Hello,

Our chemistry group studies reactions that oscillate for days. We need a small continuously stirred flow reactor with a temperature-controlled base and its own stirrer, about 20 a year for us and partner laboratories.

The vessel should hold about 250 microlitres; 200 to 300 is usable. Three feeds bring 0.5 mL an hour in total, and one outlet goes to a detector. All lines are 1/16 inch capillary. The vessel runs full, bubbles must leave by themselves, and it must stay tight at 0.5 bar. Copper ions spoil the chemistry, so nothing containing copper may touch the liquid. We want to see the stirring from the front.

Stirring must be adjustable from 300 to 1,000 rpm, for runs of up to a week. The reaction is to be held anywhere from 15 to 50 °C, within 1 K, in a 20 °C room. Our circulator gives 1 L/min of water through 1/4 inch push-in fittings and regulates by its own 3 mm probe, which needs 25 mm of depth. Power comes from a 12 V, 1 A adapter with a 5.5 by 2.1 mm barrel plug, centre positive.

The reactor travels in a tray with the pumps. Without hoses, plugs and tubing it must stay within 140 mm wide, 160 mm deep and 80 mm high, and weigh less than 1 kg. Between runs one person has to open, clean and refit the vessel with a screwdriver.

We can pay about 500 euro each. You are a small instrument workshop, so please plan for no hard tooling and for assembly by one technician at a bench.

Kind regards

The designer's answer:

**What a quarter of a millilitre asks for**

At 0.5 mL an hour, 250 µL means half an hour in the vessel. The flow is tiny, so the difficulties are sealing, bubbles and temperature. At 0.5 bar, or 0.05 N/mm², a lid sealed on a 9 mm circle is lifted by 0.05 × 64 mm² = 3.2 N. A 1.6 mm tube is pushed out by only 0.1 N.

A stirrer shaft through the wall would need a seal that survives a week beside a few drops of liquid. I use a loose PTFE-coated magnet, 2 by 5 mm, turned from below through the base. Everything between the drive magnets and the bar must then be thin and non-magnetic.

**The vessel**

My first thought is a rigid block with screwed capillary fittings. Their 1/4-28 thread is 6.35 mm across. With the feeds 3.2 mm above the floor, it would leave nothing under the thread. Cast silicone needs no fittings: a 1.3 mm hole grips the 1.6 mm tube over more than 4 mm, and the tube stops on a step to a 0.8 mm throat. Even a tube forced past that step has its underside 2.4 mm above the glass and clears the 2 mm bar.

The chamber is 8 mm across and 4.3 mm high, 216 µL. A conical roof adds 29 µL and leads bubbles to the outlet at its top. That makes 245 µL, of which the bar takes about 14.

The vessel has to open for cleaning, and the bar cannot pass a port. So I split it into a body and a cap, whose 9 mm plug sits in the 8 mm bore like a stopper. A soft sponge ring between them is squeezed from 1.5 to 1.0 mm and takes up casting error. The floor is a bought glass disc, 20 by 1 mm, plasma-bonded to the body. The liquid meets only silicone, glass, PTFE and FEP.

Twenty sets a year at this price cannot carry a pressed steel mould, so body and cap are poured in hand moulds with short stepped pins for the ports. The feeds enter right, rear and left, and the clear front stays open to view.

**Holding it down**

A rigid bridge over the dome would make the force depend on the hand: a quarter turn of an M4 screw is already 0.18 mm on solid silicone. A cross cut from 2 mm silicone sheet sets the force by its own length. Each arm is cut 2 mm short and hooked over a collar on a brass post. The screw head then seats on the collar and pinches the sheet by 0.4 mm, however hard it is tightened. I estimate 7 N from the four arms, about twice the lifting force before the plug's friction counts. The tails beyond the posts are there to pull on.

The posts are turned, 7.5 mm across and 15 mm high to the shoulder, on a 24 mm square. That leaves 16.5 mm between neighbours for tubes and for looking in. An acetal fitting with a barbed stem pins the strap's crown to the cap and guides the outlet tube.

**Heat from the rim, magnets in the middle**

A water tube under the vessel would stand 5.2 mm below the plate and push the drive magnets that much further from the bar. I put it under the rim as a U, open to the front, and let the plate carry the heat inward.

I estimate the plate's loss at 0.35 W/K, so 10.5 W at 50 °C. Spread over the plate that is 730 W/m², and the centre lies below the rim by 730 × 0.055² / (4 × 390 × 0.005) = 0.3 K in 5 mm copper. Aluminium 6061 would give about 0.7 K, most of the allowance, and does not take plain soft solder. Copper it is. At 8 mm thick it would add nearly 390 g and break the mass limit. At 5 mm, the 3.1 mm probe well in the front edge keeps 0.95 mm above and below.

The plate is milled from 1/4 inch stock. The 6.35 mm copper tube is bent twice and soldered into a round-bottomed groove. The glass sits in paste in a 1 mm deep seat, which centres the vessel and leaves 4 mm of copper over the magnets.

**Turning a bar through copper**

From the magnets' faces to the bar's axis I count 1.6 mm of air, 2 mm of lid, 4 of copper, 0.2 of paste, 1 of glass and 1 to the bar's middle: 9.8 mm. Two 10 by 4 mm neodymium magnets, one north up and one south up, should give about 27 mT there. The bar would then slip at about 0.05 mN m, which I put at over ten times the water's drag.

The copper brakes the moving field. I estimate 1.3 mN m at 1,000 rpm, or 0.14 W. A 2204 brushless gimbal motor is rated at 5 mN m, and its two ball bearings carry only the light rotor. A 30 mm long brushed motor would be 13 mm taller and bring the whole to 82 mm, over the limit, with brushes to wear.

The bar has 1.5 mm to the wall at each end. Play in the motor seat (0.25), the pegs (0.15) and the glass seat (0.2) takes 0.6 mm, plus printing error.

The magnet carrier is aluminium, turned and milled. The case is printed in PETG. Motor in the middle and a 28 mm wide board beside it lead to 100 mm square outside. The water tube runs 1.8 mm outside the case, and that makes the plate 120 mm. A laser-cut acetal lid parts the warm plate from the PETG walls and adds no eddy drag.

**Wires and tubes**

The barrel socket is at the rear, the switch and speed knob at the front. The switch breaks the positive lead. The board carries a 0.75 A fuse and a sensorless driver limited to 0.5 A. Its three plugs differ in size or number of poles, and a wall round the rotor, open towards the board, keeps the wires off. The motor's own leads pass that gap and need a tie, which isn't in the model yet. Silicone sleeves join the outlet and the right feed close to the vessel; the other two feeds run through.

**Building and cleaning**

The case is filled first: socket, switch, control, motor, magnet rotor, board, then the lid over two pegs. Tube and posts go on the plate, and four M3 screws from below hold plate, lid and case together. The pegs are off-centre, so lid and plate fit one way only. Then come paste, vessel, strap, fitting, the clamp screws crosswise, and last the tubes. For cleaning, the tubes pull out, four slotted screws release the strap, and the cap lifts out of the body.

**Check against the request**

- Volume: met, 245 µL, or 231 µL of liquid with the bar in, inside the usable 200 to 300 µL; that gives 28 minutes.
- Three feeds, one outlet, 1/16 inch: met.
- Tight at 0.5 bar: to be tested. Strap force, tube grip and glass bond all need a proof run, and the strap may relax over a week. If its 7 N falls near the 3.2 N of lift, the arms have to be cut shorter.
- Bubbles: to be tested; the roof rises to the outlet, except for a flat rim 0.5 mm wide at the wall. If bubbles hang there, the cone has to start at the full 8 mm.
- No copper in the liquid: met while the vessel is tight. A leak would reach the plate, so this stays open until the proof run.
- View from the front: met, though the paste bead hides the lowest 0.6 mm of the body.
- 300 to 1,000 rpm for a week: to be tested. The motor has nearly four times the estimated torque; the bar's slip limit and running clearance are the weak points. At 260 rpm/V and 12 V the motor could reach 3,100 rpm, so driver settings that keep the knob to the range must be worked out before release.
- 15 to 50 °C within 1 K: to be tested. The plate should hold it, but the glass under the chamber is about 18 K/W, so 0.05 W lost through the liquid already costs 0.9 K. With water at 50 °C the plate's centre would stay about 0.8 K below that and, at such a loss, the liquid 0.8 + 0.9 = 1.7 K. So I allow the water 55 °C. The plate then loses about 0.35 × 34 = 11.9 W and its centre lies 0.9 K below the water. With the liquid at 50 °C that leaves 55 - 50 - 0.9 = 4.1 K for the glass, enough for 4.1 / 18 = 0.23 W through the liquid. The probe's set point is raised by the drop from probe to liquid, measured in the liquid at 50 °C; for lower temperatures the correction shrinks in proportion to the distance from the room's 20 °C, and below 20 °C the set point is lowered instead. The water limit is 15 K under what PETG bears, and before release the case has to be tried at it for a week.
- Circulator, probe and adapter: met, with plain 1/4 inch tube ends, a 30 mm deep well for the 25 mm asked, and a matching socket, centre positive, fused at 0.75 A under the adapter's 1 A.
- Size: met, 120 by 145 by 69.4 mm against 140 by 160 by 80.
- Mass: met, about 860 g estimated against 1 kg; even with the case printed solid, the drawn volumes give about 930 g.
- Cleaning with a screwdriver: met by the layout; the glass stays on the body.
- Price: not costed. Hand moulds, sheet-cut parts, a printed case and a bought motor serve it and need no hard tooling. Parts and one technician's bench hours have to be added up against the 500 euro before release.

design.py (build123d, millimetres) builds the pieces and their assembly, and ends with product, the parts list, where each made piece names the folder of its shop programs. Its other words: bodies: what moves as one, the first standing still; joins: how the copies of a body hold; joints: a tree, each at 0 in the pose drawn; holds_by: the pair that keeps a setting, or hand, or load; couples: gears, screws, belts and cables; cables: drawn only; order: each copy with the way it comes from, and how far; show: about six seconds of the product at work; comes_out: pulls right out; in_place: wound, tied or threaded where it sits; yearly: how many are made in a year; spec: the ratings, loads, sizes and flows of such a product; drives: what moves each axis. Part 1 of 2:

FILE: design.py
"""Stirred flow microreactor: a 250 microlitre silicone vessel strapped to a water-tempered copper plate, on its magnetic stirrer."""

import math

from build123d import *


LOW = (Align.CENTER, Align.CENTER, Align.MIN)
HIGH = (Align.CENTER, Align.CENTER, Align.MAX)

# Metric threads: pitch and clearance hole
M3, M4 = 3, 4
PITCH = {M3: 0.5, M4: 0.7}
CLEAR = {M3: 3.4, M4: 4.5}
SUNK_D = {M3: 6.72, M4: 8.96}  # ISO 10642 heads
SUNK_BELOW = 0.2  # countersunk heads lie this far under their face

# Copper plate
PLATE = 120
PLATE_T = 5
PLATE_CORNER = 1
PLATE_EDGE = 0.4
SEAT_PLAY, SEAT_DEPTH = 0.4, 1  # the vessel's glass floor drops into a seat over the rotor's axis
PLATE_TAP_DEPTH, PLATE_DRILL_DEPTH = 3.4, 4.2  # blind M3 holes in the underside, for the case screws
PEG_HOLE_D, PEG_HOLE_DEPTH = 4, 2.5  # the case's two pegs centre and clock lid and plate
WELL_D, WELL_DEPTH = 3.1, 30  # in the front edge, for the circulator's 3 mm Pt100 probe

# Water loop under the plate's rim. A laboratory circulator, an instrument of its own like the pumps, sends 1 L/min through it and
# holds the liquid at 15 to 50 C by its probe, set off by the drop from plate to liquid; the loop passes about 20 W/K, and the plate loses 0.35 W/K to the room
LOOP_D, LOOP_WALL = 6.35, 0.8  # 1/4 in copper tube; its plain ends take 1/4 in push-in or compression fittings
LOOP_W, LOOP_R, LOOP_END = 110, 13, 25
GROOVE_D, GROOVE_DEPTH, SOLDER_GAP = 7.938, 1.2, 0.05  # a 5/16 in round groove
WATER_MOST = 55  # deg C, 15 under what the case bears; the liquid stays some kelvins cooler

# Posts and their screws
POST_PITCH = 24
POST_D, POST_H, POST_EDGE = 7.5, 15, 0.3
POST_MOUTH = 0.2
COLLAR_D = 5.6  # the strap hooks over it, and the screw head seats on it
ARM_ANGLES = (225, 315, 45, 135)  # front left, front right, rear right, rear left
POST_R = POST_PITCH / math.sqrt(2)
POSTS = [(POST_R * math.cos(math.radians(a)), POST_R * math.sin(math.radians(a))) for a in ARM_ANGLES]
HEAD_D, HEAD_H, HEAD_ROUND = 8, 2.4, 0.7  # ISO 1580 M4
SLOT_W, SLOT_DEPTH = 1.2, 1.2
SLOT_ANGLES = (72, 78, 165, 25)
CLAMP_SCREW_L = 8
POST_SCREW_L = 10

# Vessel, of silicone of 50 Shore A; heights named _Z count from the plate's top
PASTE_D, PASTE_H = 23, 0.8
PASTE_FILM = 0.2
FLOOR_D, FLOOR_T = 20, 1
BODY_TOP_D, BODY_H, BODY_ROUND = 17, 10.3, 1
BODY_FOOT_H = 2.8
CHAMBER_D, CHAMBER_H = 8, 4.3
ROOF_D, ROOF_H = 7, 2  # a cone that leads bubbles to the outlet
PORT_D, PORT_DEPTH, PORT_THROAT = 1.3, 5, 0.8  # grips 1/16 in capillary, which stops on the step to the throat
MOUTH_D, MOUTH_ANGLE = 2.2, 70  # the lead-in of each port
PORT_H = 3.2  # over the glass: even a tube forced past its step passes over the bar
PORT_ANGLES = (0, 90, 180)
RING_T, RING_SQUEEZE = 1.5, 0.5  # soft sponge, which the strap squeezes by a third
RING_D = 15.5
RING_BORE = 9
CAP_D, CAP_H, CAP_ROUND = 15, 8.5, 4
PLUG_GRIP = 1  # on diameter: the cap's plug seals the chamber like a stopper
LEAD_IN = 0.3
SOCKET_D, SOCKET_DEPTH = 5.5, 4
BAR_D, BAR_L = 2, 5
SEAT_D = FLOOR_D + SEAT_PLAY
FLOOR_Z = PASTE_FILM - SEAT_DEPTH
BODY_Z = FLOOR_Z + FLOOR_T
PORT_Z = BODY_Z + PORT_H
RING_Z = BODY_Z + BODY_H
CAP_Z = RING_Z + RING_T - RING_SQUEEZE
PLUG_L = CAP_Z - BODY_Z - CHAMBER_H
FEED_SEAT_R = FLOOR_D / 2 - PORT_DEPTH
OUTLET_SEAT_Z = CAP_Z + CAP_H - SOCKET_DEPTH - PORT_DEPTH

# Strap: a flat cross of silicone sheet, drawn as it lies
STRAP_T, NECK_W, TAIL_W = 2, 10, 12
STRAP_PRESS = 0.4  # the fitting and each screw head sink this far into it
CROWN_PRESS = 0.5  # and the dome gives this much under it
STRAP_PULL = 2  # each arm is cut this much too short between crown and hole; hooked on, the four press the dome down with 7 N
HOLE_INSET = 1.3  # so much of that is drawn as the hole's edge pressing into the collar, the rest as stretch in the shoulder
STRAP_HOLE = 5.2  # grips the post's collar
CROWN, CROTCH_R, TIP_R = 7.5, 2, 1  # the crown is flat as far as CROWN along each arm
SHOULDER_ANGLE, SHOULDER_R = 55, 2
TAIL_ROOT, TAIL_R, TAIL_L = 20.5, 8, 17
TAIL_ANGLES = (-3, -34, -24, 27)
STRAP_Z = CAP_Z + CAP_H - CROWN_PRESS
STRAP_DROP = STRAP_Z - POST_H
SHOULDER_L = (STRAP_DROP - (2 * SHOULDER_R + STRAP_T) * (1 - math.cos(math.radians(SHOULDER_ANGLE)))) / math.sin(math.radians(SHOULDER_ANGLE))
SEAT_ROOT = CROWN + (2 * SHOULDER_R + STRAP_T) * math.sin(math.radians(SHOULDER_ANGLE)) + SHOULDER_L * math.cos(math.radians(SHOULDER_ANGLE))
HEAD_Z = POST_H + STRAP_T - STRAP_PRESS

# Black top fitting
FITTING_FOOT_D, FITTING_RIM_D, FITTING_WAIST_D, FITTING_TIP_D = 8.8, 8.2, 6.7, 2.8
FITTING_BEAD, FITTING_BLEND = 1.2, 0.6
FITTING_RIM_Z, FITTING_H = 5, 8.3
FITTING_BORE = 1.7  # guides the outlet tube to the cap's port, which seals it
STEM_GRIP, BARB_H, BARB_L, BARB_BACK = 0.4, 0.3, 1.5, 0.8  # the stem is tight in strap and cap, with a barb at its tip
STEM_L = STRAP_T + SOCKET_DEPTH - STRAP_PRESS - CROWN_PRESS
FITTING_Z = STRAP_Z + STRAP_T - STRAP_PRESS

# Tubing: 1/16 in FEP capillary, joined end to end in silicone sleeves
# The three feeds and the outlet end short of their pumps and detector
TUBE_D, TUBE_BEND = 1.6, 8
SLEEVE_D, SLEEVE_L = 4, 7.5
TUBE_BORE, SLEEVE_BORE = 0.5, 1.2
TUBE_POINT = 0.2  # ends that are pushed in are bevelled
OUTLET_BEND_Z, OUTLET_LEAN, OUTLET_RUN = 28.5, 25, 4
OUTLET_WAY = [(7.5, 0, 43), (14, 1, 48)]
RIGHT_BEND_X, RIGHT_TURN, RIGHT_ROLL, RIGHT_RUN = 10, 44, 61, 11
RIGHT_WAY = [(30.5, 12, 17), (30.5, 20, 17), (25, 28, 15), (12, 35, 13), (-12, 40, 14), (-35, 42, 16), (-50, 42, 16), (-66, 40, 13), (-84, 36, 6)]
LEFT_WAY = [(-22, -1, 4), (-34, -4, 4), (-46, -7.5, 4), (-66, -16, 4)]
REAR_WAY = [(-4, 18, 3.5), (-19, 31, 2.5), (-35, 51, 3), (-44, 63, 1), (-55, 72, -6), (-70, 74, -9), (-88, 68, -13), (-105, 60, -20)]

# Stirrer case
FOOT_D, FOOT_SOLE_D, FOOT_H, FOOT_PITCH = 10, 8.4, 3, 72
CASE, CASE_H, CASE_CORNER, CASE_WALL, CASE_FLOOR = 100, 30, 8, 4, 3
CASE_EDGE = 0.5
PRINT_PLAY = 0.5  # on a printed opening, over the part that it takes
LID_T = 2
COLUMN_D, COLUMN_PITCH, COLUMN_BLEND = 12, 86, 1.5
CASE_SCREW_L, CASE_SCREW_GRIP = 30, 2.6  # from below, through column and lid into the plate
PEG_D, PEG_H, PEG_RIB_D = 3.7, 4, 8
PEGS = [(-8, -45), (24, 45)]
INSERT_D, INSERT_L, INSERT_HOLE_DEPTH = 4, 4, 5.5
PAN_D, PAN_H, PAN_SCREW_L = 5.6, 2.4, 6  # ISO 7045 M3
MOTOR_SEAT_Z, MOTOR_RIM_D, MOTOR_RIM_H = 4.4, 35, 1
GUARD_WALL, GUARD_GAP, GUARD_END = 2, 0.8, 9  # keeps the wires off the rotor; open toward the board
MOTOR_OPENING = 6  # under the turning end of its shaft
VENT_W, VENT_H, VENT_PITCH, VENTS = 2, 14, 6, 7
PANEL_Z, CONTROL_X = 16, 22
CASE_Z = FOOT_H
LID_Z = CASE_Z + CASE_H
PLATE_Z = LID_Z + LID_T
TOP = PLATE_Z + PLATE_T
CASE_SCREW_SUNK = CASE_H + LID_T + CASE_SCREW_GRIP - CASE_SCREW_L
LOOP_Z = PLATE_Z + GROOVE_DEPTH - SOLDER_GAP - LOOP_D / 2

# Brushless gimbal motor 2204
MOTOR_D, MOTOR_H, MOTOR_BASE_D, MOTOR_BASE_T = 28, 17, 26, 4
STATOR_D, STATOR_STACK, STATOR_COILS, MOTOR_HUB_D = 22, 4, 12, 9
MOTOR_SHAFT, MOTOR_STUB, MOTOR_WEB, MOTOR_GAP = 3.98, 3, 4, 0.4
MOTOR_HOLES = [(8, 0), (-8, 0), (0, 9.5), (0, -9.5)]
MOTOR_SCREW_L = 8
MOTOR_Z = CASE_Z + MOTOR_SEAT_Z

# Magnet carrier
CARRIER_D, CARRIER_T, CARRIER_PILOT, CARRIER_EDGE = 31, 7, 4, 0.4
MAGNET_D, MAGNET_T, MAGNET_PLAY, MAGNET_R = 10, 4, 0.3, 8.5
CAP_HEAD_D, CAP_HEAD_H, CAP_SCREW_L, COUNTERBORE_D = 5.5, 3, 6, 6.5  # ISO 4762 M3
MAGNETS = [(MAGNET_R, 0), (-MAGNET_R, 0)]
CARRIER_HOLES = [(0, 8), (0, -8)]
CARRIER_Z = MOTOR_Z + MOTOR_H
POCKET_Z = CARRIER_Z + CARRIER_T - MAGNET_T

# Driver board
BOARD_W, BOARD_L, BOARD_T, BOARD_CORNER, BOARD_HOLE = 28, 60, 1.6, 2, 3.2
BOARD_X, BOSS_D, BOSS_H = 31, 8, 4
BOARD_HOLES = [(x, y) for x in (-10, 10) for y in (-26, 26)]
BOARD_Z = CASE_Z + CASE_FLOOR + BOSS_H
XH = dict(pitch=2.5, end=2.45, deep=5.75, high=7)  # JST XH
PH = dict(pitch=2, end=1.95, deep=4.5, high=6)  # JST PH
HEADER_WALL, HEADER_FLOOR, PLUG_PROUD, PLUG_PLAY, KEY_W = 0.7, 1.5, 2.5, 0.05, 1
HEADERS = {"supply": (0, 24, 0), "motor": (10, 0, 90), "speed": (0, -25, 0)}  # x, y and turn on the board
WIRE_D = 1.1

# Panel parts
PANEL_T = 2  # the thickest panel that the switch snaps into
POT_D, POT_DEPTH, POT_BUSH, POT_BUSH_L = 16.5, 8.5, 7, 7
POT_SHAFT, POT_SHAFT_L, POT_NUT = 6, 15, 10
POT_SPLINES, POT_SPLINE_L, POT_SPLINE_ROOT, POT_GROOVE_W, POT_SPLIT = 18, 7, 5.5, 0.4, 1  # the knob goes on at any tooth
POT_TAB, POT_TAB_HOLE, POT_LUG_PITCH, POT_LUG_REACH, POT_LUG_Z = 7.8, 3.2, 5, 17.5, -3.55
POT_TURN = 300
TICKS, TICK_R, TICK_L, TICK_W, TICK_DEPTH = 11, 10.5, 2.5, 0.8, 0.4  # speed dial
KNOB_D, KNOB_H, KNOB_DEPTH, KNOB_HOLLOW_D, KNOB_HOLLOW_H, KNOB_FLUTES = 15, 16, 13, 12, 2.5, 18
SWITCH_L, SWITCH_W, SWITCH_RIM, SWITCH_DEPTH, SWITCH_TILT = 15, 10.5, 1.5, 10.5, 11
SWITCH_CUT_L, SWITCH_CUT_W, SWITCH_TAB_W, SWITCH_TAB_L = 13.5, 8.5, 2.8, 6
SWITCH_PLAY, SWITCH_LEDGE = 0.2, 1.5
SWITCH_TABS = (0, 5)
JACK_PIN, JACK_MOUTH, JACK_DEEP = 2, 6.3, 10  # takes a 5.5 x 2.1 barrel plug
JACK_FLANGE, JACK_FLANGE_H, JACK_NECK, JACK_FLATS, JACK_L = 13.8, 2, 12, 11, 14
JACK_NUT, JACK_NUT_H, JACK_TAG_L = 14, 4.3, 4.5
JACK_TAGS = (0, -4, 4)  # centre pin, sleeve, switch


# ---------------------------------------------------------------- reactor


def loop_path(z):
    """A U under the left, rear and right rim, open to the front."""
    side, front = LOOP_W / 2, -PLATE / 2 - LOOP_END
    with BuildLine() as path:
        FilletPolyline((-side, front, z), (-side, side, z), (side, side, z), (side, front, z), radius=LOOP_R)
    return path.wire()


def make_plate():
    groove = loop_path(GROOVE_DEPTH - GROOVE_D / 2)
    with BuildPart() as plate:
        with BuildSketch():
            RectangleRounded(PLATE, PLATE, PLATE_CORNER)
        extrude(amount=PLATE_T)
        chamfer(plate.faces().sort_by(Axis.Z)[-1].edges() + plate.faces().sort_by(Axis.Z)[0].edges(), PLATE_EDGE)
        with Locations((0, 0, PLATE_T)):
            Hole(SEAT_D / 2, SEAT_DEPTH)
            Cone(SEAT_D / 2, SEAT_D / 2 + LEAD_IN, LEAD_IN, align=HIGH, mode=Mode.SUBTRACT)

        # underside and front edge
        with Locations(Plane.XY.rotated((180, 0, 0))):
            with Locations(*POSTS):
                CounterSinkHole(CLEAR[M4] / 2, SUNK_D[M4] / 2 + SUNK_BELOW, counter_sink_angle=90)
            with GridLocations(COLUMN_PITCH, COLUMN_PITCH, 2, 2):
                CounterSinkHole(M3 / 2, M3 / 2 + POST_MOUTH, PLATE_TAP_DEPTH, counter_sink_angle=90)
                Hole((M3 - PITCH[M3]) / 2, PLATE_DRILL_DEPTH)
        with Locations(*[Location(peg, (180, 0, 0)) for peg in PEGS]):
            CounterSinkHole(PEG_HOLE_D / 2, PEG_HOLE_D / 2 + LEAD_IN, PEG_HOLE_DEPTH, counter_sink_angle=90)
        with BuildSketch(Plane(groove @ 0, z_dir=groove % 0)):
            Circle(GROOVE_D / 2)
        sweep(path=groove, mode=Mode.SUBTRACT)
        with Locations(Plane.XZ.offset(PLATE / 2)), Locations((0, PLATE_T / 2)):
            CounterSinkHole(WELL_D / 2, WELL_D / 2 + POST_MOUTH, WELL_DEPTH, counter_sink_angle=90)
    return plate.part


def make_water_loop():
    path = loop_path(0)
    with BuildPart() as loop:
        with BuildSketch(Plane(path @ 0, z_dir=path % 0)):
            Circle(LOOP_D / 2)
            Circle(LOOP_D / 2 - LOOP_WALL, mode=Mode.SUBTRACT)
        sweep(path=path)
        chamfer([end.outer_wire().edge() for end in loop.faces().filter_by(GeomType.PLANE)], LEAD_IN)
    return loop.part


def make_post():
    with BuildPart() as post:
        Cylinder(POST_D / 2, POST_H, align=LOW)
        chamfer(post.edges().filter_by(GeomType.CIRCLE), POST_EDGE)
        Cylinder(COLLAR_D / 2, HEAD_Z, align=LOW)
        chamfer(post.edges().group_by(Axis.Z)[-1], POST_MOUTH)
        Hole(M4 / 2)  # M4 right through
        chamfer(post.edges().filter_by(GeomType.CIRCLE).group_by(SortBy.RADIUS)[0], POST_MOUTH)
    return post.part


def make_heat_paste():
    """The film under the glass floor, and the bead that is squeezed out of the seat."""
    seat, glass = SEAT_D / 2, FLOOR_D / 2
    with BuildPart() as paste:
        with BuildSketch(Plane.XZ):
            with BuildLine():
                film = Polyline((glass, PASTE_H), (glass, FLOOR_Z), (0, FLOOR_Z), (0, -SEAT_DEPTH), (seat, -SEAT_DEPTH), (seat, -LEAD_IN),
                                (seat + LEAD_IN, 0), (PASTE_D / 2, 0))
                TangentArc(film @ 0, film @ 1, tangent=(1, 0))
            make_face()
        revolve(axis=Axis.Z)
    return paste.part


def make_glass_floor():
    with BuildPart() as floor:
        Cylinder(FLOOR_D / 2, FLOOR_T, align=LOW)
    return floor.part


def make_dome_body():
    with BuildPart() as body:
        with BuildSketch(Plane.XZ) as section:
            with BuildLine():
                wall = Polyline((BODY_TOP_D / 2, BODY_H), (CHAMBER_D / 2 + LEAD_IN, BODY_H), (CHAMBER_D / 2, BODY_H - LEAD_IN),
                                (CHAMBER_D / 2, 0), (FLOOR_D / 2, 0), (FLOOR_D / 2, BODY_FOOT_H))
                TangentArc(wall @ 1, wall @ 0, tangent=(0, 1))
            make_face()
            fillet(section.vertices().group_by(Axis.Y)[-1].sort_by(Axis.X)[-1], BODY_ROUND)
        revolve(axis=Axis.Z)
        with PolarLocations(FLOOR_D / 2, len(PORT_ANGLES), PORT_ANGLES[0], PORT_ANGLES[-1], endpoint=True), Locations(Location((0, 0, PORT_H), (0, 90, 0))):
            CounterSinkHole(PORT_D / 2, MOUTH_D / 2, PORT_DEPTH, MOUTH_ANGLE)
            Hole(PORT_THROAT / 2, FLOOR_D / 2)
    return body.part


def make_joint_ring():
    with BuildPart() as ring:
        Cylinder(RING_D / 2, RING_T, align=LOW)
        Hole(RING_BORE / 2)
    return ring.part


def make_dome_cap():
    plug = (CHAMBER_D + PLUG_GRIP) / 2
    with BuildPart() as cap:
        with BuildSketch(Plane.XZ) as section:
            Polygon((PORT_THROAT / 2, ROOF_H - PLUG_L), (ROOF_D / 2, -PLUG_L), (CHAMBER_D / 2, -PLUG_L), (plug, PLUG_GRIP - PLUG_L), (plug, 0), (CAP_D / 2, 0),
                    (CAP_D / 2, CAP_H), (PORT_THROAT / 2, CAP_H), align=None)
            fillet(section.vertices().group_by(Axis.Y)[-1].sort_by(Axis.X)[-1], CAP_ROUND)
        revolve(axis=Axis.Z)
        with Locations((0, 0, CAP_H)):
            CounterSinkHole(SOCKET_D / 2, SOCKET_D / 2 + LEAD_IN, SOCKET_DEPTH, counter_sink_angle=90)
        with Locations((0, 0, CAP_H - SOCKET_DEPTH)):
            CounterSinkHole(PORT_D / 2, MOUTH_D / 2, PORT_DEPTH, MOUTH_ANGLE)
    return cap.part


def make_stir_bar():
    with BuildPart() as bar:
        Cylinder(BAR_D / 2, BAR_L, rotation=(0, 90, 0))
        fillet(bar.edges().filter_by(GeomType.CIRCLE), 0.4 * BAR_D)
    return bar.part


def shoulder_course():
    """From the crown down to a post: each bend's angle and inner radius, and the flat that follows it."""
    return [(-SHOULDER_ANGLE, SHOULDER_R, SHOULDER_L), (SHOULDER_ANGLE, SHOULDER_R, 0)]


def tail_course(angle):
    return [(angle, TAIL_R, TAIL_L - math.radians(abs(angle)) * (TAIL_R + STRAP_T / 2))]


def strap_side(start, course):
    """The strap seen from its edge, along a course that sets out level with its underside at start."""
    with BuildSketch() as side:
        with BuildLine():
            ends = []
            for height in (0, STRAP_T):
                at, way = Vector(start) + Vector(0, height), Vector(1, 0)
                for turn, radius, flat in course:
                    arc = JernArc(at, way, radius + (height if turn < 0 else STRAP_T - height), turn)
                    at, way = arc @ 1, arc % 1
                    if flat:
                        at = Line(at, at + way * flat) @ 1
                ends.append(at)
            Line(*ends)
            Line(start, Vector(start) + Vector(0, STRAP_T))
        make_face()
    return side.sketch


def make_strap():
    with BuildPart() as strap:
        with BuildSketch() as crown:
            for angle in ARM_ANGLES[:2]:
                Rectangle(2 * CROWN, NECK_W, rotation=angle)
            fillet(crown.vertices().sort_by_distance((0, 0))[:4], CROTCH_R)
        extrude(amount=STRAP_T)
        for angle, tail_angle in zip(ARM_ANGLES, TAIL_ANGLES):
            upright = Plane.XZ.rotated((0, 0, angle))
            extrude(upright * strap_side((CROWN, 0), shoulder_course()), amount=NECK_W / 2, both=True)
            with BuildSketch(Plane.XY.offset(-STRAP_DROP).rotated((0, 0, angle))):
                Polygon((SEAT_ROOT, -NECK_W / 2), (TAIL_ROOT, -TAIL_W / 2), (TAIL_ROOT, TAIL_W / 2), (SEAT_ROOT, NECK_W / 2), align=None)
            extrude(amount=STRAP_T)
            extrude(upright * strap_side((TAIL_ROOT, -STRAP_DROP), tail_course(tail_angle)), amount=TAIL_W / 2, both=True)
            tip = strap.faces().sort_by(Axis((0, 0, 0), upright.x_dir))[-1]
            fillet(tip.edges().sort_by(SortBy.LENGTH)[:2], TIP_R)
        Hole(SOCKET_D / 2)
        with Locations((0, 0, -STRAP_DROP)), PolarLocations(POST_R - HOLE_INSET, len(ARM_ANGLES), ARM_ANGLES[0]):
            Hole(STRAP_HOLE / 2, 2 * STRAP_T)
    return strap.part


def fitting_section():
    foot, rim, waist = FITTING_FOOT_D / 2, FITTING_RIM_D / 2, FITTING_WAIST_D / 2
    stem, bead = (SOCKET_D + STEM_GRIP) / 2, FITTING_BEAD / 2
    with BuildSketch() as section:
        with BuildLine():
            core = Polyline((rim - bead, FITTING_RIM_Z + FITTING_BEAD), (FITTING_TIP_D / 2, FITTING_H), (0, FITTING_H), (0, -STEM_L), (stem - BARB_H, -STEM_L),
                            (stem + BARB_H, BARB_L - STEM_L), (stem, BARB_L + BARB_BACK - STEM_L), (stem, 0), (foot - bead, 0))
            lower = ThreePointArc(core @ 1, (foot, bead), (foot - bead, FITTING_BEAD))
            neck = ThreePointArc(lower @ 1, (waist, (FITTING_BEAD + FITTING_RIM_Z) / 2), (rim - bead, FITTING_RIM_Z))
            ThreePointArc(neck @ 1, (rim, FITTING_RIM_Z + bead), core @ 0)
        make_face()
        fillet([section.vertices().sort_by_distance(corner)[0] for corner in (neck @ 0, neck @ 1, core @ 0)], FITTING_BLEND)
    return section.sketch


def make_top_fitting():
    with BuildPart() as fitting:
        revolve(Plane.XZ * fitting_section(), axis=Axis.Z)
        with Locations((0, 0, FITTING_H)):
            CounterSinkHole(FITTING_BORE / 2, MOUTH_D / 2, counter_sink_angle=90)
    return fitting.part


def make_sleeve():
    with BuildPart() as sleeve:
        Cylinder(SLEEVE_D / 2, SLEEVE_L)
        Hole(SLEEVE_BORE / 2)
    return sleeve.part


# ---------------------------------------------------------------- tubing, about the middle of the plate's top


def stub_path(plane, start, bend_at, turn, run):
    """From a port's step to the middle of a sleeve: straight along the plane's x, one bend, straight again."""
    with BuildLine() as path:
        Line((start, 0), (bend_at, 0))
        arc = JernArc((bend_at, 0), (1, 0), TUBE_BEND, turn)
        Line(arc @ 1, arc @ 1 + (arc % 1) * run)
    return plane * path.wire()


def line_path(start, way, straight, points):
    """Straight out of a port or sleeve, then freely through the points."""
    with BuildLine() as path:
        lead = Line(start, Vector(start) + Vector(way) * straight)
        Spline(lead @ 1, *points, tangents=(way, (Vector(points[-1]) - Vector(points[-2])).normalized()), tangent_scalars=(1, 1))
    return path.wire()


def feed_path(angle, points):
    way = Vector(1, 0, 0).rotate(Axis.Z, angle)
    return line_path(way * FEED_SEAT_R + Vector(0, 0, PORT_Z), way, PORT_DEPTH, points)


def tube(path, pointed=(0,)):
    with BuildPart() as capillary:
        with BuildSketch(Plane(path @ 0, z_dir=path % 0)):
            Circle(TUBE_D / 2)
            Circle(TUBE_BORE / 2, mode=Mode.SUBTRACT)
        sweep(path=path)
        ends = capillary.faces().filter_by(GeomType.PLANE)
        chamfer([ends.sort_by_distance(path @ end)[0].outer_wire().edge() for end in pointed], TUBE_POINT)
    return capillary.part


OUTLET_STUB = stub_path(Plane((0, 0, 0), x_dir=(0, 0, 1), z_dir=(0, 1, 0)), OUTLET_SEAT_Z, OUTLET_BEND_Z, OUTLET_LEAN, OUTLET_RUN)
RIGHT_STUB = stub_path(Plane.XY.offset(PORT_Z).rotated((RIGHT_ROLL, 0, 0)), FEED_SEAT_R, RIGHT_BEND_X, RIGHT_TURN, RIGHT_RUN)
OUTLET_LINE = line_path(OUTLET_STUB @ 1, OUTLET_STUB % 1, SLEEVE_L / 2, OUTLET_WAY)
RIGHT_LINE = line_path(RIGHT_STUB @ 1, RIGHT_STUB % 1, SLEEVE_L / 2, RIGHT_WAY)
REAR_LINE = feed_path(PORT_ANGLES[1], REAR_WAY)
LEFT_LINE = feed_path(PORT_ANGLES[2], LEFT_WAY)


def make_outlet_stub():
    return tube(OUTLET_STUB, pointed=(0, 1))


def make_outlet_line():
    return tube(OUTLET_LINE)


def make_right_feed_stub():
    return tube(RIGHT_STUB, pointed=(0, 1))


def make_right_feed_line():
    return tube(RIGHT_LINE)


def make_rear_feed_line():
    return tube(REAR_LINE)


def make_left_feed_line():
    return tube(LEFT_LINE)


# ---------------------------------------------------------------- stirrer


def make_stirrer_case():
    with BuildPart() as case:
        with BuildSketch():
            RectangleRounded(CASE, CASE, CASE_CORNER)
        extrude(amount=CASE_H)
        chamfer(case.edges().group_by(Axis.Z)[0], CASE_EDGE)
        with BuildSketch(Plane.XY.offset(CASE_FLOOR)) as room:
            RectangleRounded(CASE - 2 * CASE_WALL, CASE - 2 * CASE_WALL, CASE_CORNER - CASE_WALL)
            with GridLocations(COLUMN_PITCH, COLUMN_PITCH, 2, 2):
                Circle(COLUMN_D / 2, mode=Mode.SUBTRACT)
            with Locations(*PEGS):
                Circle(PEG_RIB_D / 2, mode=Mode.SUBTRACT)
            fillet(room.vertices().filter_by(lambda v: math.isclose(max(abs(v.X), abs(v.Y)), CASE / 2 - CASE_WALL)), COLUMN_BLEND)
        extrude(amount=CASE_H, mode=Mode.SUBTRACT)
        with Locations(Location((0, 0, CASE_SCREW_SUNK - SUNK_BELOW), (180, 0, 0))), GridLocations(COLUMN_PITCH, COLUMN_PITCH, 2, 2):
            CounterSinkHole(CLEAR[M3] / 2, SUNK_D[M3] / 2 + SUNK_BELOW, counter_sink_angle=90)
        with Locations((0, 0, CASE_H)), Locations(*PEGS):
            Cylinder(PEG_D / 2, PEG_H, align=LOW)
        chamfer(case.edges().group_by(Axis.Z)[-1], CASE_EDGE)

        # motor seat, with a rim that centres the motor, and the guard round it
        Cylinder(MOTOR_RIM_D / 2, MOTOR_SEAT_Z + MOTOR_RIM_H, align=LOW)
        with BuildSketch():
            Circle(MOTOR_RIM_D / 2 + GUARD_WALL)
            Circle(MOTOR_RIM_D / 2, mode=Mode.SUBTRACT)
            split(bisect_by=Plane.YZ.offset(GUARD_END), keep=Keep.BOTTOM)
        extrude(amount=CASE_H - GUARD_GAP)
        with Locations((0, 0, MOTOR_SEAT_Z)):
            Cone((MOTOR_BASE_D + PRINT_PLAY) / 2, (MOTOR_BASE_D + PRINT_PLAY) / 2 + LEAD_IN, MOTOR_RIM_H, align=LOW, mode=Mode.SUBTRACT)
        Hole(MOTOR_OPENING / 2)
        with Locations(Plane.XY.rotated((180, 0, 0))), Locations(*MOTOR_HOLES):
            CounterSinkHole(CLEAR[M3] / 2, SUNK_D[M3] / 2 + SUNK_BELOW, counter_sink_angle=90)

        # board bosses
        with Locations((BOARD_X, 0, CASE_FLOOR + BOSS_H)), Locations(*BOARD_HOLES):
            Cylinder(BOSS_D / 2, BOSS_H, align=HIGH)
            Cylinder(INSERT_D / 2, INSERT_HOLE_DEPTH, align=HIGH, mode=Mode.SUBTRACT)

        # front: switch and speed control; rear: supply socket; sides: vents
        with BuildSketch(Plane.XZ.offset(CASE / 2)):
            with Locations((-CONTROL_X, PANEL_Z)):
                Rectangle(SWITCH_CUT_W + SWITCH_PLAY, SWITCH_CUT_L + SWITCH_PLAY)
            with Locations((CONTROL_X, PANEL_Z)):
                Circle((POT_BUSH + PRINT_PLAY) / 2)
            with Locations((CONTROL_X, PANEL_Z - POT_TAB)):
                Circle(POT_TAB_HOLE / 2)
        extrude(amount=-CASE_WALL, mode=Mode.SUBTRACT)
        with BuildSketch(Plane.XZ.offset(CASE / 2 - PANEL_T)):
            with Locations((-CONTROL_X, PANEL_Z)):
                Rectangle(SWITCH_CUT_W + 2 * SWITCH_LEDGE, SWITCH_CUT_L + 2 * SWITCH_LEDGE)
        extrude(amount=PANEL_T - CASE_WALL, taper=-45, mode=Mode.SUBTRACT)
        with BuildSketch(Plane.XZ.offset(CASE / 2)):
            with Locations((CONTROL_X, PANEL_Z)), PolarLocations(TICK_R, TICKS, 90 - POT_TURN / 2, POT_TURN, endpoint=True):
                Rectangle(TICK_L, TICK_W)
        extrude(amount=-TICK_DEPTH, mode=Mode.SUBTRACT)
        with BuildSketch(Plane.XZ.offset(-CASE / 2)):
            with Locations((-CONTROL_X, PANEL_Z)):
                Circle((JACK_NECK + PRINT_PLAY) / 2)
                Rectangle(2 * JACK_NECK, JACK_FLATS + PRINT_PLAY, mode=Mode.INTERSECT)
        extrude(amount=CASE_WALL, mode=Mode.SUBTRACT)
        with BuildSketch(Plane.YZ.offset(CASE / 2), Plane.YZ.offset(CASE_WALL - CASE / 2)):
            with Locations((0, PANEL_Z)), GridLocations(VENT_PITCH, 0, VENTS, 1):
                SlotOverall(VENT_H, VENT_W, rotation=90)
        extrude(amount=-CASE_WALL, mode=Mode.SUBTRACT)
    return case.part


def make_stirrer_lid():
    with BuildPart() as lid:
        with BuildSketch():
            RectangleRounded(CASE, CASE, CASE_CORNER)
            with GridLocations(COLUMN_PITCH, COLUMN_PITCH, 2, 2):
                Circle(CLEAR[M3] / 2, mode=Mode.SUBTRACT)
            with Locations(*PEGS):
                Circle(PEG_HOLE_D / 2, mode=Mode.SUBTRACT)
        extrude(amount=LID_T)
    return lid.part


def make_magnet_carrier():
    with BuildPart() as carrier:
        Cylinder(CARRIER_D / 2, CARRIER_T, align=LOW)
        Hole(CARRIER_PILOT / 2)
        chamfer(carrier.edges().filter_by(GeomType.CIRCLE), CARRIER_EDGE)
        with Locations((0, 0, CARRIER_T)):
            with Locations(*MAGNETS):
                Hole((MAGNET_D + MAGNET_PLAY) / 2, MAGNET_T)
                Cone((MAGNET_D + MAGNET_PLAY) / 2, (MAGNET_D + MAGNET_PLAY) / 2 + LEAD_IN, LEAD_IN, align=HIGH, mode=Mode.SUBTRACT)
            with Locations(*CARRIER_HOLES):
                CounterBoreHole(CLEAR[M3] / 2, COUNTERBORE_D / 2, MAGNET_T)
    return carrier.part


def make_driver_board():
    with BuildPart() as board:
        with BuildSketch():
            RectangleRounded(BOARD_W, BOARD_L, BOARD_CORNER)
            with Locations(*BOARD_HOLES):
                Circle(BOARD_HOLE / 2, mode=Mode.SUBTRACT)
        extrude(amount=BOARD_T)
    return board.part


# ---------------------------------------------------------------- bought parts


def make_clamp_screw():
    with BuildPart() as screw:
        Cylinder(HEAD_D / 2, HEAD_H, align=LOW)
        fillet(screw.edges().group_by(Axis.Z)[-1], HEAD_ROUND)
        chamfer(screw.edges().group_by(Axis.Z)[0], POST_MOUTH)
        Cylinder(M4 / 2, CLAMP_SCREW_L, align=HIGH)
        chamfer(screw.edges().group_by(Axis.Z)[0], 0.1 * M4)
        with Locations((0, 0, HEAD_H)):
            Box(2 * HEAD_D, SLOT_W, SLOT_DEPTH, align=HIGH, mode=Mode.SUBTRACT)
    return screw.part


def sunk_screw(d, length, key):
    with BuildPart() as screw:
        Cone(d / 2, SUNK_D[d] / 2, (SUNK_D[d] - d) / 2, align=HIGH)
        Cylinder(d / 2, length, align=HIGH)
        chamfer(screw.edges().group_by(Axis.Z)[0], 0.1 * d)
        with BuildSketch():
            RegularPolygon(key / 2, 6, major_radius=False)
        extrude(amount=-0.44 * d, mode=Mode.SUBTRACT)
    return screw.part


def make_post_screw():
    return sunk_screw(M4, POST_SCREW_L, key=2.5)


def make_motor_screw():
    return sunk_screw(M3, MOTOR_SCREW_L, key=2)


def make_case_screw():
    return sunk_screw(M3, CASE_SCREW_L, key=2)


def make_carrier_screw():
    with BuildPart() as screw:
        Cylinder(CAP_HEAD_D / 2, CAP_HEAD_H, align=LOW)
        Cylinder(M3 / 2, CAP_SCREW_L, align=HIGH)
        chamfer(screw.edges().group_by(Axis.Z)[0] + screw.edges().group_by(Axis.Z)[-1], 0.1 * M3)
        with BuildSketch(Plane.XY.offset(CAP_HEAD_H)):
            RegularPolygon(1.25, 6, major_radius=False)
        extrude(amount=-0.55 * CAP_HEAD_H, mode=Mode.SUBTRACT)
    return screw.part


def make_pan_screw():
    with BuildPart() as screw:
        Cylinder(PAN_D / 2, PAN_H, align=LOW)
        fillet(screw.edges().group_by(Axis.Z)[-1], 0.55 * PAN_H)
        Cylinder(M3 / 2, PAN_SCREW_L, align=HIGH)
        chamfer(screw.edges().group_by(Axis.Z)[0], 0.1 * M3)
        with BuildSketch(Plane.XY.offset(PAN_H)):
            Rectangle(2.8, 0.7)
            Rectangle(0.7, 2.8)
        extrude(amount=-0.55 * PAN_H, mode=Mode.SUBTRACT)
    return screw.part


def make_insert():
    with BuildPart() as insert:
        Cylinder(INSERT_D / 2, INSERT_L, align=HIGH)
        Hole(M3 / 2)
    return insert.part


def make_foot():
    with BuildPart() as foot:
        Cone(FOOT_SOLE_D / 2, FOOT_D / 2, FOOT_H, align=HIGH)
    return foot.part


def make_magnet():
    with BuildPart() as magnet:
        Cylinder(MAGNET_D / 2, MAGNET_T, align=LOW)
        chamfer(magnet.edges().filter_by(GeomType.CIRCLE), 0.15)
    return magnet.part


def make_motor_base():
    with BuildPart() as base:
        Cylinder(MOTOR_BASE_D / 2, MOTOR_BASE_T, align=LOW)
        Cylinder(MOTOR_HUB_D / 2, MOTOR_H - MOTOR_WEB - MOTOR_GAP, align=LOW)  # holds the two ball bearings
        Hole(MOTOR_SHAFT / 2 + 0.03)
        with Locations(*MOTOR_HOLES):
            Hole(M3 / 2)
    return base.part


def make_motor_windings():
    room = MOTOR_H - MOTOR_WEB - MOTOR_BASE_T
    with BuildPart() as windings:
        with Locations((0, 0, MOTOR_BASE_T + room / 2)):
            Cylinder(STATOR_D / 2, STATOR_STACK)
            Cylinder(STATOR_D / 2 - 1, room - 4 * MOTOR_GAP)
            Hole(MOTOR_HUB_D / 2)
            with PolarLocations(0.42 * STATOR_D, STATOR_COILS):
                Box(0.3 * STATOR_D, 0.04 * STATOR_D, room, mode=Mode.SUBTRACT)
    return windings.part


def make_motor_bell():
    with BuildPart() as bell:
        with Locations((0, 0, MOTOR_H)):
            Cylinder(MOTOR_D / 2, MOTOR_H - MOTOR_BASE_T - MOTOR_GAP, align=HIGH)
        chamfer(bell.edges().group_by(Axis.Z)[-1], 0.6)
        Cylinder(STATOR_D / 2 + 0.25, MOTOR_H - MOTOR_WEB, align=LOW, mode=Mode.SUBTRACT)
        with Locations((0, 0, MOTOR_H + MOTOR_STUB)):
            Cylinder(MOTOR_SHAFT / 2, MOTOR_H + MOTOR_STUB - 2 * MOTOR_GAP, align=HIGH)
        chamfer(bell.edges().group_by(Axis.Z)[-1], LEAD_IN)
        with Locations(*CARRIER_HOLES):
            Hole(M3 / 2)
    return bell.part


def header(poles, pitch, end, deep, high):
    long = (poles - 1) * pitch + 2 * end
    with BuildPart() as shroud:
        Box(long, deep, high, align=LOW)
        with Locations((0, 0, HEADER_FLOOR)):
            Box(long - 2 * HEADER_WALL, deep - 2 * HEADER_WALL, high, align=LOW, mode=Mode.SUBTRACT)
            with Locations((0, deep / 2)):
                Box(KEY_W + 2 * PLUG_PLAY, deep / 2, high, align=LOW, mode=Mode.SUBTRACT)  # keyway
    return shroud.part


def plug(poles, pitch, end, deep, high):
    inset = 2 * (HEADER_WALL + PLUG_PLAY)
    with BuildPart() as housing:
        with BuildSketch(Plane.XY.offset(HEADER_FLOOR)):
            Rectangle((poles - 1) * pitch + 2 * end - inset, deep - inset)
            Rectangle(KEY_W, deep / 2, align=(Align.CENTER, Align.MIN))  # key
        extrude(amount=high + PLUG_PROUD - HEADER_FLOOR)
        with Locations((0, 0, high + PLUG_PROUD)), GridLocations(pitch, 0, poles, 1):
            Hole(WIRE_D / 2 + PLUG_PLAY, PLUG_PROUD)
    return housing.part


def make_supply_header():
    return header(2, **XH)


def make_supply_plug():
    return plug(2, **XH)


def make_motor_header():
    return header(3, **XH)


def make_motor_plug():
    return plug(3, **XH)


def make_speed_header():
    return header(3, **PH)


def make_speed_plug():
    return plug(3, **PH)


def make_potentiometer_body():
    with BuildPart() as body:
        Cylinder(POT_D / 2, POT_DEPTH, align=HIGH)
        fillet(body.edges().sort_by(Axis.Z)[0], 0.8)
        with Locations((0, 2.5 - POT_LUG_REACH / 2, -2.6)):
            Box(3 * POT_LUG_PITCH - 1, POT_LUG_REACH - 5, 1.4)  # the track's board
        with Locations((0, -POT_LUG_REACH / 2, POT_LUG_Z)), GridLocations(POT_LUG_PITCH, 0, 3, 1):
            Box(2.2, POT_LUG_REACH, 0.5)
        Cylinder(POT_BUSH / 2, POT_BUSH_L, align=LOW)
        chamfer(body.edges().sort_by(Axis.Z)[-1], 0.3)
        with Locations((POT_TAB, 0, 0.5)):
            Box(0.9, 2.4, 2)  # keeps it from turning in the panel
        with Locations((0, 0, -1.5)):
            Cylinder(POT_SHAFT / 2 + 0.06, POT_SHAFT_L, align=LOW, mode=Mode.SUBTRACT)
    return body.part


def spline_grooves():
    """The grooves of the potentiometer's shaft, which the knob's ribs fill."""
    with BuildSketch() as grooves:
        with PolarLocations(POT_SHAFT / 2, POT_SPLINES, 180 / POT_SPLINES):
            Rectangle(POT_SHAFT - POT_SPLINE_ROOT, POT_GROOVE_W)
    return grooves.sketch


def make_potentiometer_shaft():
    grooves = spline_grooves()
    with BuildPart() as shaft:
        with Locations((0, 0, POT_SHAFT_L)):
            Cylinder(POT_SHAFT / 2, POT_SHAFT_L + 1.4, align=HIGH)
        chamfer(shaft.edges().sort_by(Axis.Z)[-1], 0.5)
        with BuildSketch(Plane.XY.offset(POT_SHAFT_L)):
            add(grooves)
            Rectangle(POT_SPLIT, 2 * POT_SHAFT)  # its two halves spring in the knob
        extrude(amount=-POT_SPLINE_L, mode=Mode.SUBTRACT)
    return shaft.part


def make_potentiometer_nut():
    with BuildPart() as nut:
        with BuildSketch(Plane.XY.offset(PANEL_T)):
            Circle(POT_NUT / 2 + 0.8)  # captive washer
        extrude(amount=0.5)
        with BuildSketch(Plane.XY.offset(PANEL_T + 0.5)):
            RegularPolygon(POT_NUT / 2, 6, major_radius=False)
        extrude(amount=2)
        Hole(POT_BUSH / 2 + 0.03)
    return nut.part


def make_knob():
    ribs = spline_grooves()
    with BuildPart() as knob:
        Cylinder(KNOB_D / 2, KNOB_H, align=LOW)
        chamfer(knob.edges().group_by(Axis.Z)[-1], 0.8)
        with Locations((0, 0, 3)), PolarLocations(KNOB_D / 2 + 0.25, KNOB_FLUTES, 180 / KNOB_FLUTES):
            Cylinder(0.9, KNOB_H, align=LOW, mode=Mode.SUBTRACT)
        Cylinder(KNOB_HOLLOW_D / 2, KNOB_HOLLOW_H, align=LOW, mode=Mode.SUBTRACT)
        with BuildSketch():
            Circle(POT_SHAFT / 2)
            add(ribs, mode=Mode.SUBTRACT)
        extrude(amount=KNOB_DEPTH, mode=Mode.SUBTRACT)
        with Locations((0, KNOB_D / 4, KNOB_H)):
            Box(1.2, 0.3 * KNOB_D, 0.4, align=HIGH, mode=Mode.SUBTRACT)  # pointer
    return knob.part


def make_switch_housing():
    with BuildPart() as housing:
        Box(SWITCH_L, SWITCH_W, SWITCH_RIM, align=LOW)
        fillet(housing.edges().filter_by(Axis.Z), 1)
        chamfer(housing.faces().sort_by(Axis.Z)[-1].edges(), 0.5)
        Box(SWITCH_CUT_L - 0.3, SWITCH_CUT_W - 0.3, SWITCH_DEPTH, align=HIGH)
        with BuildSketch(Plane.XZ):  # snap wedges
            end = SWITCH_CUT_L / 2 - 0.2
            Polygon((end, -0.8), (end + 0.75, -PANEL_T - 0.4), (end, -0.65 * SWITCH_DEPTH), align=None)
            mirror(about=Plane.YZ)
        extrude(amount=0.22 * SWITCH_CUT_W, both=True)
        with Locations((0, 0, -4)):
            Box(SWITCH_CUT_L - 2.3, SWITCH_CUT_W - 1.7, SWITCH_L, align=LOW, mode=Mode.SUBTRACT)
        with Locations((0, 0, SWITCH_RIM / 2)):
            Cylinder(0.65, SWITCH_CUT_W - 0.8, rotation=(90, 0, 0), mode=Mode.SUBTRACT)
        with Locations(*[(x, 0, -SWITCH_DEPTH) for x in SWITCH_TABS]):
            Box(0.8, SWITCH_TAB_W, SWITCH_TAB_L, align=HIGH)
    return housing.part


def make_switch_rocker():
    r, slope = SWITCH_CUT_L / 2 - 1.3, math.tan(math.radians(SWITCH_TILT))
    valley = SWITCH_RIM / 2 + 0.3
    with BuildPart() as level:
        with BuildSketch(Plane.XZ):
            Circle(r)
            Polygon((0, valley), (r, valley + r * slope), (r, -2), (-r, -2), (-r, valley + r * slope), align=None, mode=Mode.INTERSECT)
        extrude(amount=SWITCH_CUT_W / 2 - 1, both=True)
        Cylinder(0.6, SWITCH_CUT_W - 0.9, rotation=(90, 0, 0))
    with BuildPart() as rocker:
        with Locations(Location((0, 0, SWITCH_RIM / 2), (0, -SWITCH_TILT, 0))):
            add(level.part)
    return rocker.part


def make_socket_body():
    with BuildPart() as body:
        Cylinder(JACK_NECK / 2, JACK_L, align=HIGH)
        Box(JACK_NECK, JACK_FLATS, 2 * JACK_L, mode=Mode.INTERSECT)  # two flats keep it from turning
        Cylinder(JACK_FLANGE / 2, JACK_FLANGE_H, align=LOW)
        chamfer(body.edges().group_by(Axis.Z)[-1], 0.5)
        with Locations((0, 0, JACK_FLANGE_H)):
            Cylinder(JACK_MOUTH / 2, JACK_DEEP, align=HIGH, mode=Mode.SUBTRACT)
    return body.part


def make_socket_contacts():
    with BuildPart() as metal:
        with Locations((0, 0, JACK_FLANGE_H - JACK_DEEP)):
            Cylinder(JACK_PIN / 2, JACK_DEEP - 1, align=LOW)
        fillet(metal.edges().group_by(Axis.Z)[-1], 0.3 * JACK_PIN)
        with Locations(*[(0, y, -JACK_L) for y in JACK_TAGS]):
            Box(2.2, 0.4, JACK_TAG_L, align=HIGH)
            with Locations((0, 0, -0.65 * JACK_TAG_L)):
                Cylinder(0.6, 2, rotation=(90, 0, 0), mode=Mode.SUBTRACT)  # wire eye
    return metal.part


def make_socket_nut():
    with BuildPart() as nut:
        with BuildSketch(Plane.XY.offset(-PANEL_T)):
            RegularPolygon(JACK_NUT / 2, 6, major_radius=False, rotation=30)
            Circle(JACK_NECK / 2 + 0.02, mode=Mode.SUBTRACT)
        extrude(amount=-JACK_NUT_H)
    return nut.part

# ---------------------------------------------------------------- places

ON_PLATE = Location((0, 0, TOP))
UPSIDE_DOWN = Rotation(180, 0, 0)
COLUMNS = [(x * COLUMN_PITCH / 2, y * COLUMN_PITCH / 2) for x in (-1, 1) for y in (-1, 1)]
FEET = [(x * FOOT_PITCH / 2, y * FOOT_PITCH / 2) for x in (-1, 1) for y in (-1, 1)]
AT_MOTOR = Location((0, 0, MOTOR_Z))
AT_HEADER = {name: Location((BOARD_X + x, y, BOARD_Z + BOARD_T), turn) for name, (x, y, turn) in HEADERS.items()}
AT_POT = Location(Plane((CONTROL_X, CASE_WALL - CASE / 2, CASE_Z + PANEL_Z), x_dir=(0, 0, -1), z_dir=(0, -1, 0)))
AT_SLOWEST = AT_POT * Rotation(0, 0, 90 + POT_TURN / 2)
AT_SWITCH = Location(Plane((-CONTROL_X, -CASE / 2, CASE_Z + PANEL_Z), x_dir=(0, 0, 1), z_dir=(0, -1, 0)))
AT_JACK = Location(Plane((-CONTROL_X, CASE / 2, CASE_Z + PANEL_Z), x_dir=(-1, 0, 0), z_dir=(0, 1, 0)))

if __name__ == "__main__":
    post, clamp_screw, post_screw, sleeve = make_post(), make_clamp_screw(), make_post_screw(), make_sleeve()
    foot, insert, pan_screw, magnet = make_foot(), make_insert(), make_pan_screw(), make_magnet()
    motor_screw, carrier_screw, case_screw = make_motor_screw(), make_carrier_screw(), make_case_screw()
    assembly = Compound(children=[
        Location((0, 0, PLATE_Z)) * make_plate(),  # Plate-1
        Location((0, 0, LOOP_Z)) * make_water_loop(),  # Water loop-1
        *[Location((x, y, TOP)) * post for x, y in POSTS],  # Post
        *[Location((x, y, PLATE_Z + SUNK_BELOW)) * UPSIDE_DOWN * post_screw for x, y in POSTS],  # Post screw
        *[Location((x, y, TOP + HEAD_Z), slot) * clamp_screw for (x, y), slot in zip(POSTS, SLOT_ANGLES)],  # Clamp screw
        ON_PLATE * make_heat_paste(),  # Heat paste-1
        Location((0, 0, TOP + FLOOR_Z)) * make_glass_floor(),  # Glass floor-1
        Location((0, 0, TOP + BODY_Z)) * make_dome_body(),  # Dome body-1
        Location((0, 0, TOP + BODY_Z + BAR_D / 2)) * make_stir_bar(),  # Stir bar-1
        Location((0, 0, TOP + RING_Z)) * make_joint_ring(),  # Joint ring-1
        Location((0, 0, TOP + CAP_Z)) * make_dome_cap(),  # Dome cap-1
        Location((0, 0, TOP + STRAP_Z)) * make_strap(),  # Strap-1
        Location((0, 0, TOP + FITTING_Z)) * make_top_fitting(),  # Top fitting-1
        ON_PLATE * make_outlet_stub(),  # Outlet stub-1
        ON_PLATE * make_outlet_line(),  # Outlet line-1
        ON_PLATE * make_right_feed_stub(),  # Right feed stub-1
        ON_PLATE * make_right_feed_line(),  # Right feed line-1
        ON_PLATE * make_rear_feed_line(),  # Rear feed line-1
        ON_PLATE * make_left_feed_line(),  # Left feed line-1
        *[ON_PLATE * Location(Plane(stub @ 1, z_dir=stub % 1)) * sleeve for stub in (OUTLET_STUB, RIGHT_STUB)],  # Sleeve
        Location((0, 0, CASE_Z)) * make_stirrer_case(),  # Stirrer case-1
        Location((0, 0, LID_Z)) * make_stirrer_lid(),  # Stirrer lid-1
        *[Location((x, y, CASE_Z)) * foot for x, y in FEET],  # Foot
        *[Location((x, y, CASE_Z + CASE_SCREW_SUNK)) * UPSIDE_DOWN * case_screw for x, y in COLUMNS],  # Case screw
        *[Location((BOARD_X + x, y, BOARD_Z)) * insert for x, y in BOARD_HOLES],  # Insert
        *[Location((BOARD_X + x, y, BOARD_Z + BOARD_T)) * pan_screw for x, y in BOARD_HOLES],  # Pan screw
        AT_MOTOR * make_motor_base(),  # Motor base-1
        AT_MOTOR * make_motor_windings(),  # Motor windings-1
        AT_MOTOR * make_motor_bell(),  # Motor bell-1
        *[Location((x, y, CASE_Z + SUNK_BELOW)) * UPSIDE_DOWN * motor_screw for x, y in MOTOR_HOLES],  # Motor screw
        Location((0, 0, CARRIER_Z)) * make_magnet_carrier(),  # Magnet carrier-1
        *[Location((x, y, POCKET_Z)) * magnet for x, y in MAGNETS],  # Drive magnet
        *[Location((x, y, POCKET_Z)) * carrier_screw for x, y in CARRIER_HOLES],  # Carrier screw
        Location((BOARD_X, 0, BOARD_Z)) * make_driver_board(),  # Driver board-1
        AT_HEADER["supply"] * make_supply_header(),  # Supply header-1
        AT_HEADER["supply"] * make_supply_plug(),  # Supply plug-1
        AT_HEADER["motor"] * make_motor_header(),  # Motor header-1
        AT_HEADER["motor"] * make_motor_plug(),  # Motor plug-1
        AT_HEADER["speed"] * make_speed_header(),  # Speed header-1
        AT_HEADER["speed"] * make_speed_plug(),  # Speed plug-1
        AT_POT * make_potentiometer_body(),  # Potentiometer body-1
        AT_POT * make_potentiometer_shaft(),  # Potentiometer shaft-1
        AT_POT * Location((0, 0, CASE_WALL - PANEL_T)) * make_potentiometer_nut(),  # Potentiometer nut-1
        AT_SLOWEST * Location((0, 0, POT_SHAFT_L - POT_SPLINE_L - KNOB_HOLLOW_H)) * make_knob(),  # Speed knob-1
        AT_SWITCH * make_switch_housing(),  # Switch housing-1
        AT_SWITCH * make_switch_rocker(),  # Switch rocker-1
        AT_JACK * make_socket_body(),  # Socket body-1
        AT_JACK * make_socket_contacts(),  # Socket contacts-1
        AT_JACK * Location((0, 0, PANEL_T - CASE_WALL)) * make_socket_nut(),  # Socket nut-1
    ])


# ---------------------------------------------------------------- product


def copies(name, first, last):
    return [f"{name}-{k}" for k in range(first, last + 1)]


def thread(male, d, pitch, start, end):
    return {"male": male, "d": d, "pitch": pitch, "from": list(start), "to": list(end)}


def capillary(path):
    return {"bought": f"FEP tubing 1/16 in x {TUBE_BORE}, {path.length:.0f} long", "material": "FEP", "finish": "#e6e8f2 translucent plastic", "flexible": True}


def mouth(path):
    """A point in the bore, just inside a line's free end."""
    return [round(v, 2) for v in path @ (1 - 1 / path.length) + ON_PLATE.position]


def terminal(place, at, way):
    """A cable's end on a part that stands at that place."""
    frame = Plane(place)
    return ["frame", list(frame.from_local_coords(at)), list(frame.from_local_coords(way) - frame.origin)]


def pole(name, series, offset):
    return terminal(AT_HEADER[name], (offset * series["pitch"], 0, series["high"] + PLUG_PROUD), (0, 0, -1))


def via(at, way):
    return ["frame", list(at), list(way)]


def wire(colour, *through):
    return {"d": WIRE_D, "finish": f"{colour} plastic", "through": list(through)}


MOTOR = "brushless gimbal motor 2204, 260 KV, 12 V 0.5 A"
POT = "rotary potentiometer 16 mm, 10k linear, splined shaft 15, M7"
SWITCH = "rectangular rocker switch 15 x 10.5, cut-out 13.5 x 8.5, 1-pole, 3 A"
JACK = "DC barrel socket, panel 5.5 x 2.1, M12, 24 V 1 A"
UP, DOWN, FRONT, REAR = [0, 0, 1], [0, 0, -1], [0, -1, 0], [0, 1, 0]
LOOM_Z = LID_Z - 4
LOOP_MOUTH_Y = 1 - PLATE / 2 - LOOP_END
SWITCH_TAB_END, JACK_TAG_END = -SWITCH_DEPTH - SWITCH_TAB_L, -JACK_L - JACK_TAG_L

product = {
    "name": "Stirred flow microreactor on a copper plate",
    "yearly": 20,
    "pieces": {
        "Plate": {"folder": "plate", "material": "copper", "finish": "copper"},
        "Water loop": {"folder": "water_loop", "material": "copper", "finish": "copper"},
        "Post": {"folder": "post", "material": "brass C360", "finish": "brass"},
        "Dome body": {"folder": "dome_body", "material": "silicone", "finish": "clear"},
        "Joint ring": {"folder": "joint_ring", "material": "foam", "finish": "#d9c58a rubber"},  # closed-cell silicone sponge
        "Dome cap": {"folder": "dome_cap", "material": "silicone", "finish": "#d5d6cf translucent rubber"},
        "Strap": {"folder": "strap", "material": "silicone", "finish": "#dddcdc translucent rubber"},
        "Top fitting": {"folder": "top_fitting", "material": "acetal (POM)", "finish": "matt black plastic"},
        "Sleeve": {"folder": "sleeve", "material": "silicone", "finish": "#dddcdc translucent rubber"},
        "Stirrer case": {"folder": "stirrer_case", "material": "PETG", "finish": "white plastic"},
        "Stirrer lid": {"folder": "stirrer_lid", "material": "acetal (POM)", "finish": "white plastic"},
        "Magnet carrier": {"folder": "magnet_carrier", "material": "aluminium 6061-T6", "finish": "aluminium"},
        "Driver board": {"folder": "driver_board", "material": "FR4", "finish": "green plastic"},
        "Clamp screw": {"bought": "slotted pan head screw ISO 1580 M4 x 8, brass", "material": "brass", "finish": "brass",
                        "threads": [thread(True, M4, PITCH[M4], (0, 0, 0), (0, 0, -CLAMP_SCREW_L))]},
        "Post screw": {"bought": "ISO10642 M4x10", "material": "brass", "finish": "brass"},
        "Heat paste": {"bought": "heat-conducting paste, zinc oxide in silicone, 0.1 mL", "material": "silicone", "finish": "#f1f4fa plastic"},
        "Glass floor": {"bought": "borosilicate glass disc 20 x 1", "material": "glass", "finish": "clear"},
        "Stir bar": {"bought": "PTFE-coated magnetic stir bar 2 x 5", "material": "PTFE", "finish": "white plastic", "grams": 0.06},
        "Outlet stub": capillary(OUTLET_STUB),
        "Outlet line": capillary(OUTLET_LINE),
        "Right feed stub": capillary(RIGHT_STUB),
        "Right feed line": capillary(RIGHT_LINE),
        "Rear feed line": capillary(REAR_LINE),
        "Left feed line": capillary(LEFT_LINE),
        "Foot": {"bought": "FOOT 10x3"},
        "Insert": {"bought": "INSERT M3x4"},
        "Pan screw": {"bought": "ISO7045 M3x6", "material": "stainless steel 304", "finish": "stainless steel"},
        "Case screw": {"bought": "ISO10642 M3x30", "material": "stainless steel 304", "finish": "stainless steel"},
        "Motor screw": {"bought": "ISO10642 M3x8"},
        "Carrier screw": {"bought": "ISO4762 M3x6", "material": "stainless steel 304", "finish": "stainless steel"},
        "Drive magnet": {"bought": "MAGNET 10x4"},  # one north up, one south up
        "Motor base": {"bought": MOTOR, "material": "aluminium 7075", "finish": "black anodised", "grams": 6,
                       "threads": [thread(False, M3, PITCH[M3], (x, y, 0), (x, y, MOTOR_BASE_T)) for x, y in MOTOR_HOLES]},
        "Motor windings": {"bought": MOTOR, "material": "copper on silicon steel", "finish": "copper", "grams": 10},
        "Motor bell": {"bought": MOTOR, "material": "aluminium and steel", "finish": "grey anodised", "grams": 13,
                       "threads": [thread(False, M3, PITCH[M3], (x, y, MOTOR_H), (x, y, MOTOR_H - MOTOR_WEB)) for x, y in CARRIER_HOLES]},
        "Supply header": {"bought": "header JST B2B-XH-A, 3 A", "material": "pa66", "finish": "white plastic"},
        "Supply plug": {"bought": "plug JST XHP-2, 3 A", "material": "pa66", "finish": "white plastic"},
        "Motor header": {"bought": "header JST B3B-XH-A, 3 A", "material": "pa66", "finish": "white plastic"},
        "Motor plug": {"bought": "plug JST XHP-3, 3 A", "material": "pa66", "finish": "white plastic"},
        "Speed header": {"bought": "header JST B3B-PH-K, 2 A", "material": "pa66", "finish": "white plastic"},
        "Speed plug": {"bought": "plug JST PHR-3, 2 A", "material": "pa66", "finish": "white plastic"},
        "Potentiometer body": {"bought": POT, "material": "zinc steel", "finish": "zinc steel", "grams": 6.5,
                               "threads": [thread(True, POT_BUSH, 0.75, (0, 0, 1), (0, 0, POT_BUSH_L))]},
        "Potentiometer shaft": {"bought": POT, "material": "aluminium", "finish": "aluminium", "grams": 1.6},
        "Potentiometer nut": {"bought": POT, "material": "nickel brass", "finish": "nickel", "grams": 0.8,
                              "threads": [thread(False, POT_BUSH, 0.75, (0, 0, PANEL_T), (0, 0, PANEL_T + 2.5))]},
        "Speed knob": {"bought": "control knob for shaft 6 mm knurled 18T, 15 x 16, black", "material": "abs", "finish": "matt black plastic", "grams": 1.9},
        "Switch housing": {"bought": SWITCH, "material": "pa66", "finish": "black plastic", "grams": 1.4},
        "Switch rocker": {"bought": SWITCH, "material": "pa66", "finish": "black plastic", "grams": 0.5},
        "Socket contacts": {"bought": JACK, "material": "brass, nickel-plated", "finish": "nickel", "grams": 0.4},
        "Socket body": {"bought": JACK, "material": "pa6, glass-filled", "finish": "black plastic", "grams": 2,
                        "threads": [thread(True, JACK_NECK, 1, (0, 0, -JACK_L), (0, 0, 0))]},
        "Socket nut": {"bought": JACK, "material": "brass, nickel-plated", "finish": "nickel", "grams": 2.1,
                       "threads": [thread(False, JACK_NECK, 1, (0, 0, -PANEL_T - JACK_NUT_H), (0, 0, -PANEL_T))]},
    },
    "bodies": {
        "frame": ["Stirrer case-1"],
        "rotor": ["Motor bell-1", "Magnet carrier-1", *copies("Drive magnet", 1, 2), *copies("Carrier screw", 1, 2)],
        "bar": ["Stir bar-1"],
        **{f"screw {k}": [name] for k, name in enumerate(copies("Clamp screw", 1, 4), 1)},
        "knob": ["Potentiometer shaft-1", "Speed knob-1"],
        "rocker": ["Switch rocker-1"],
    },
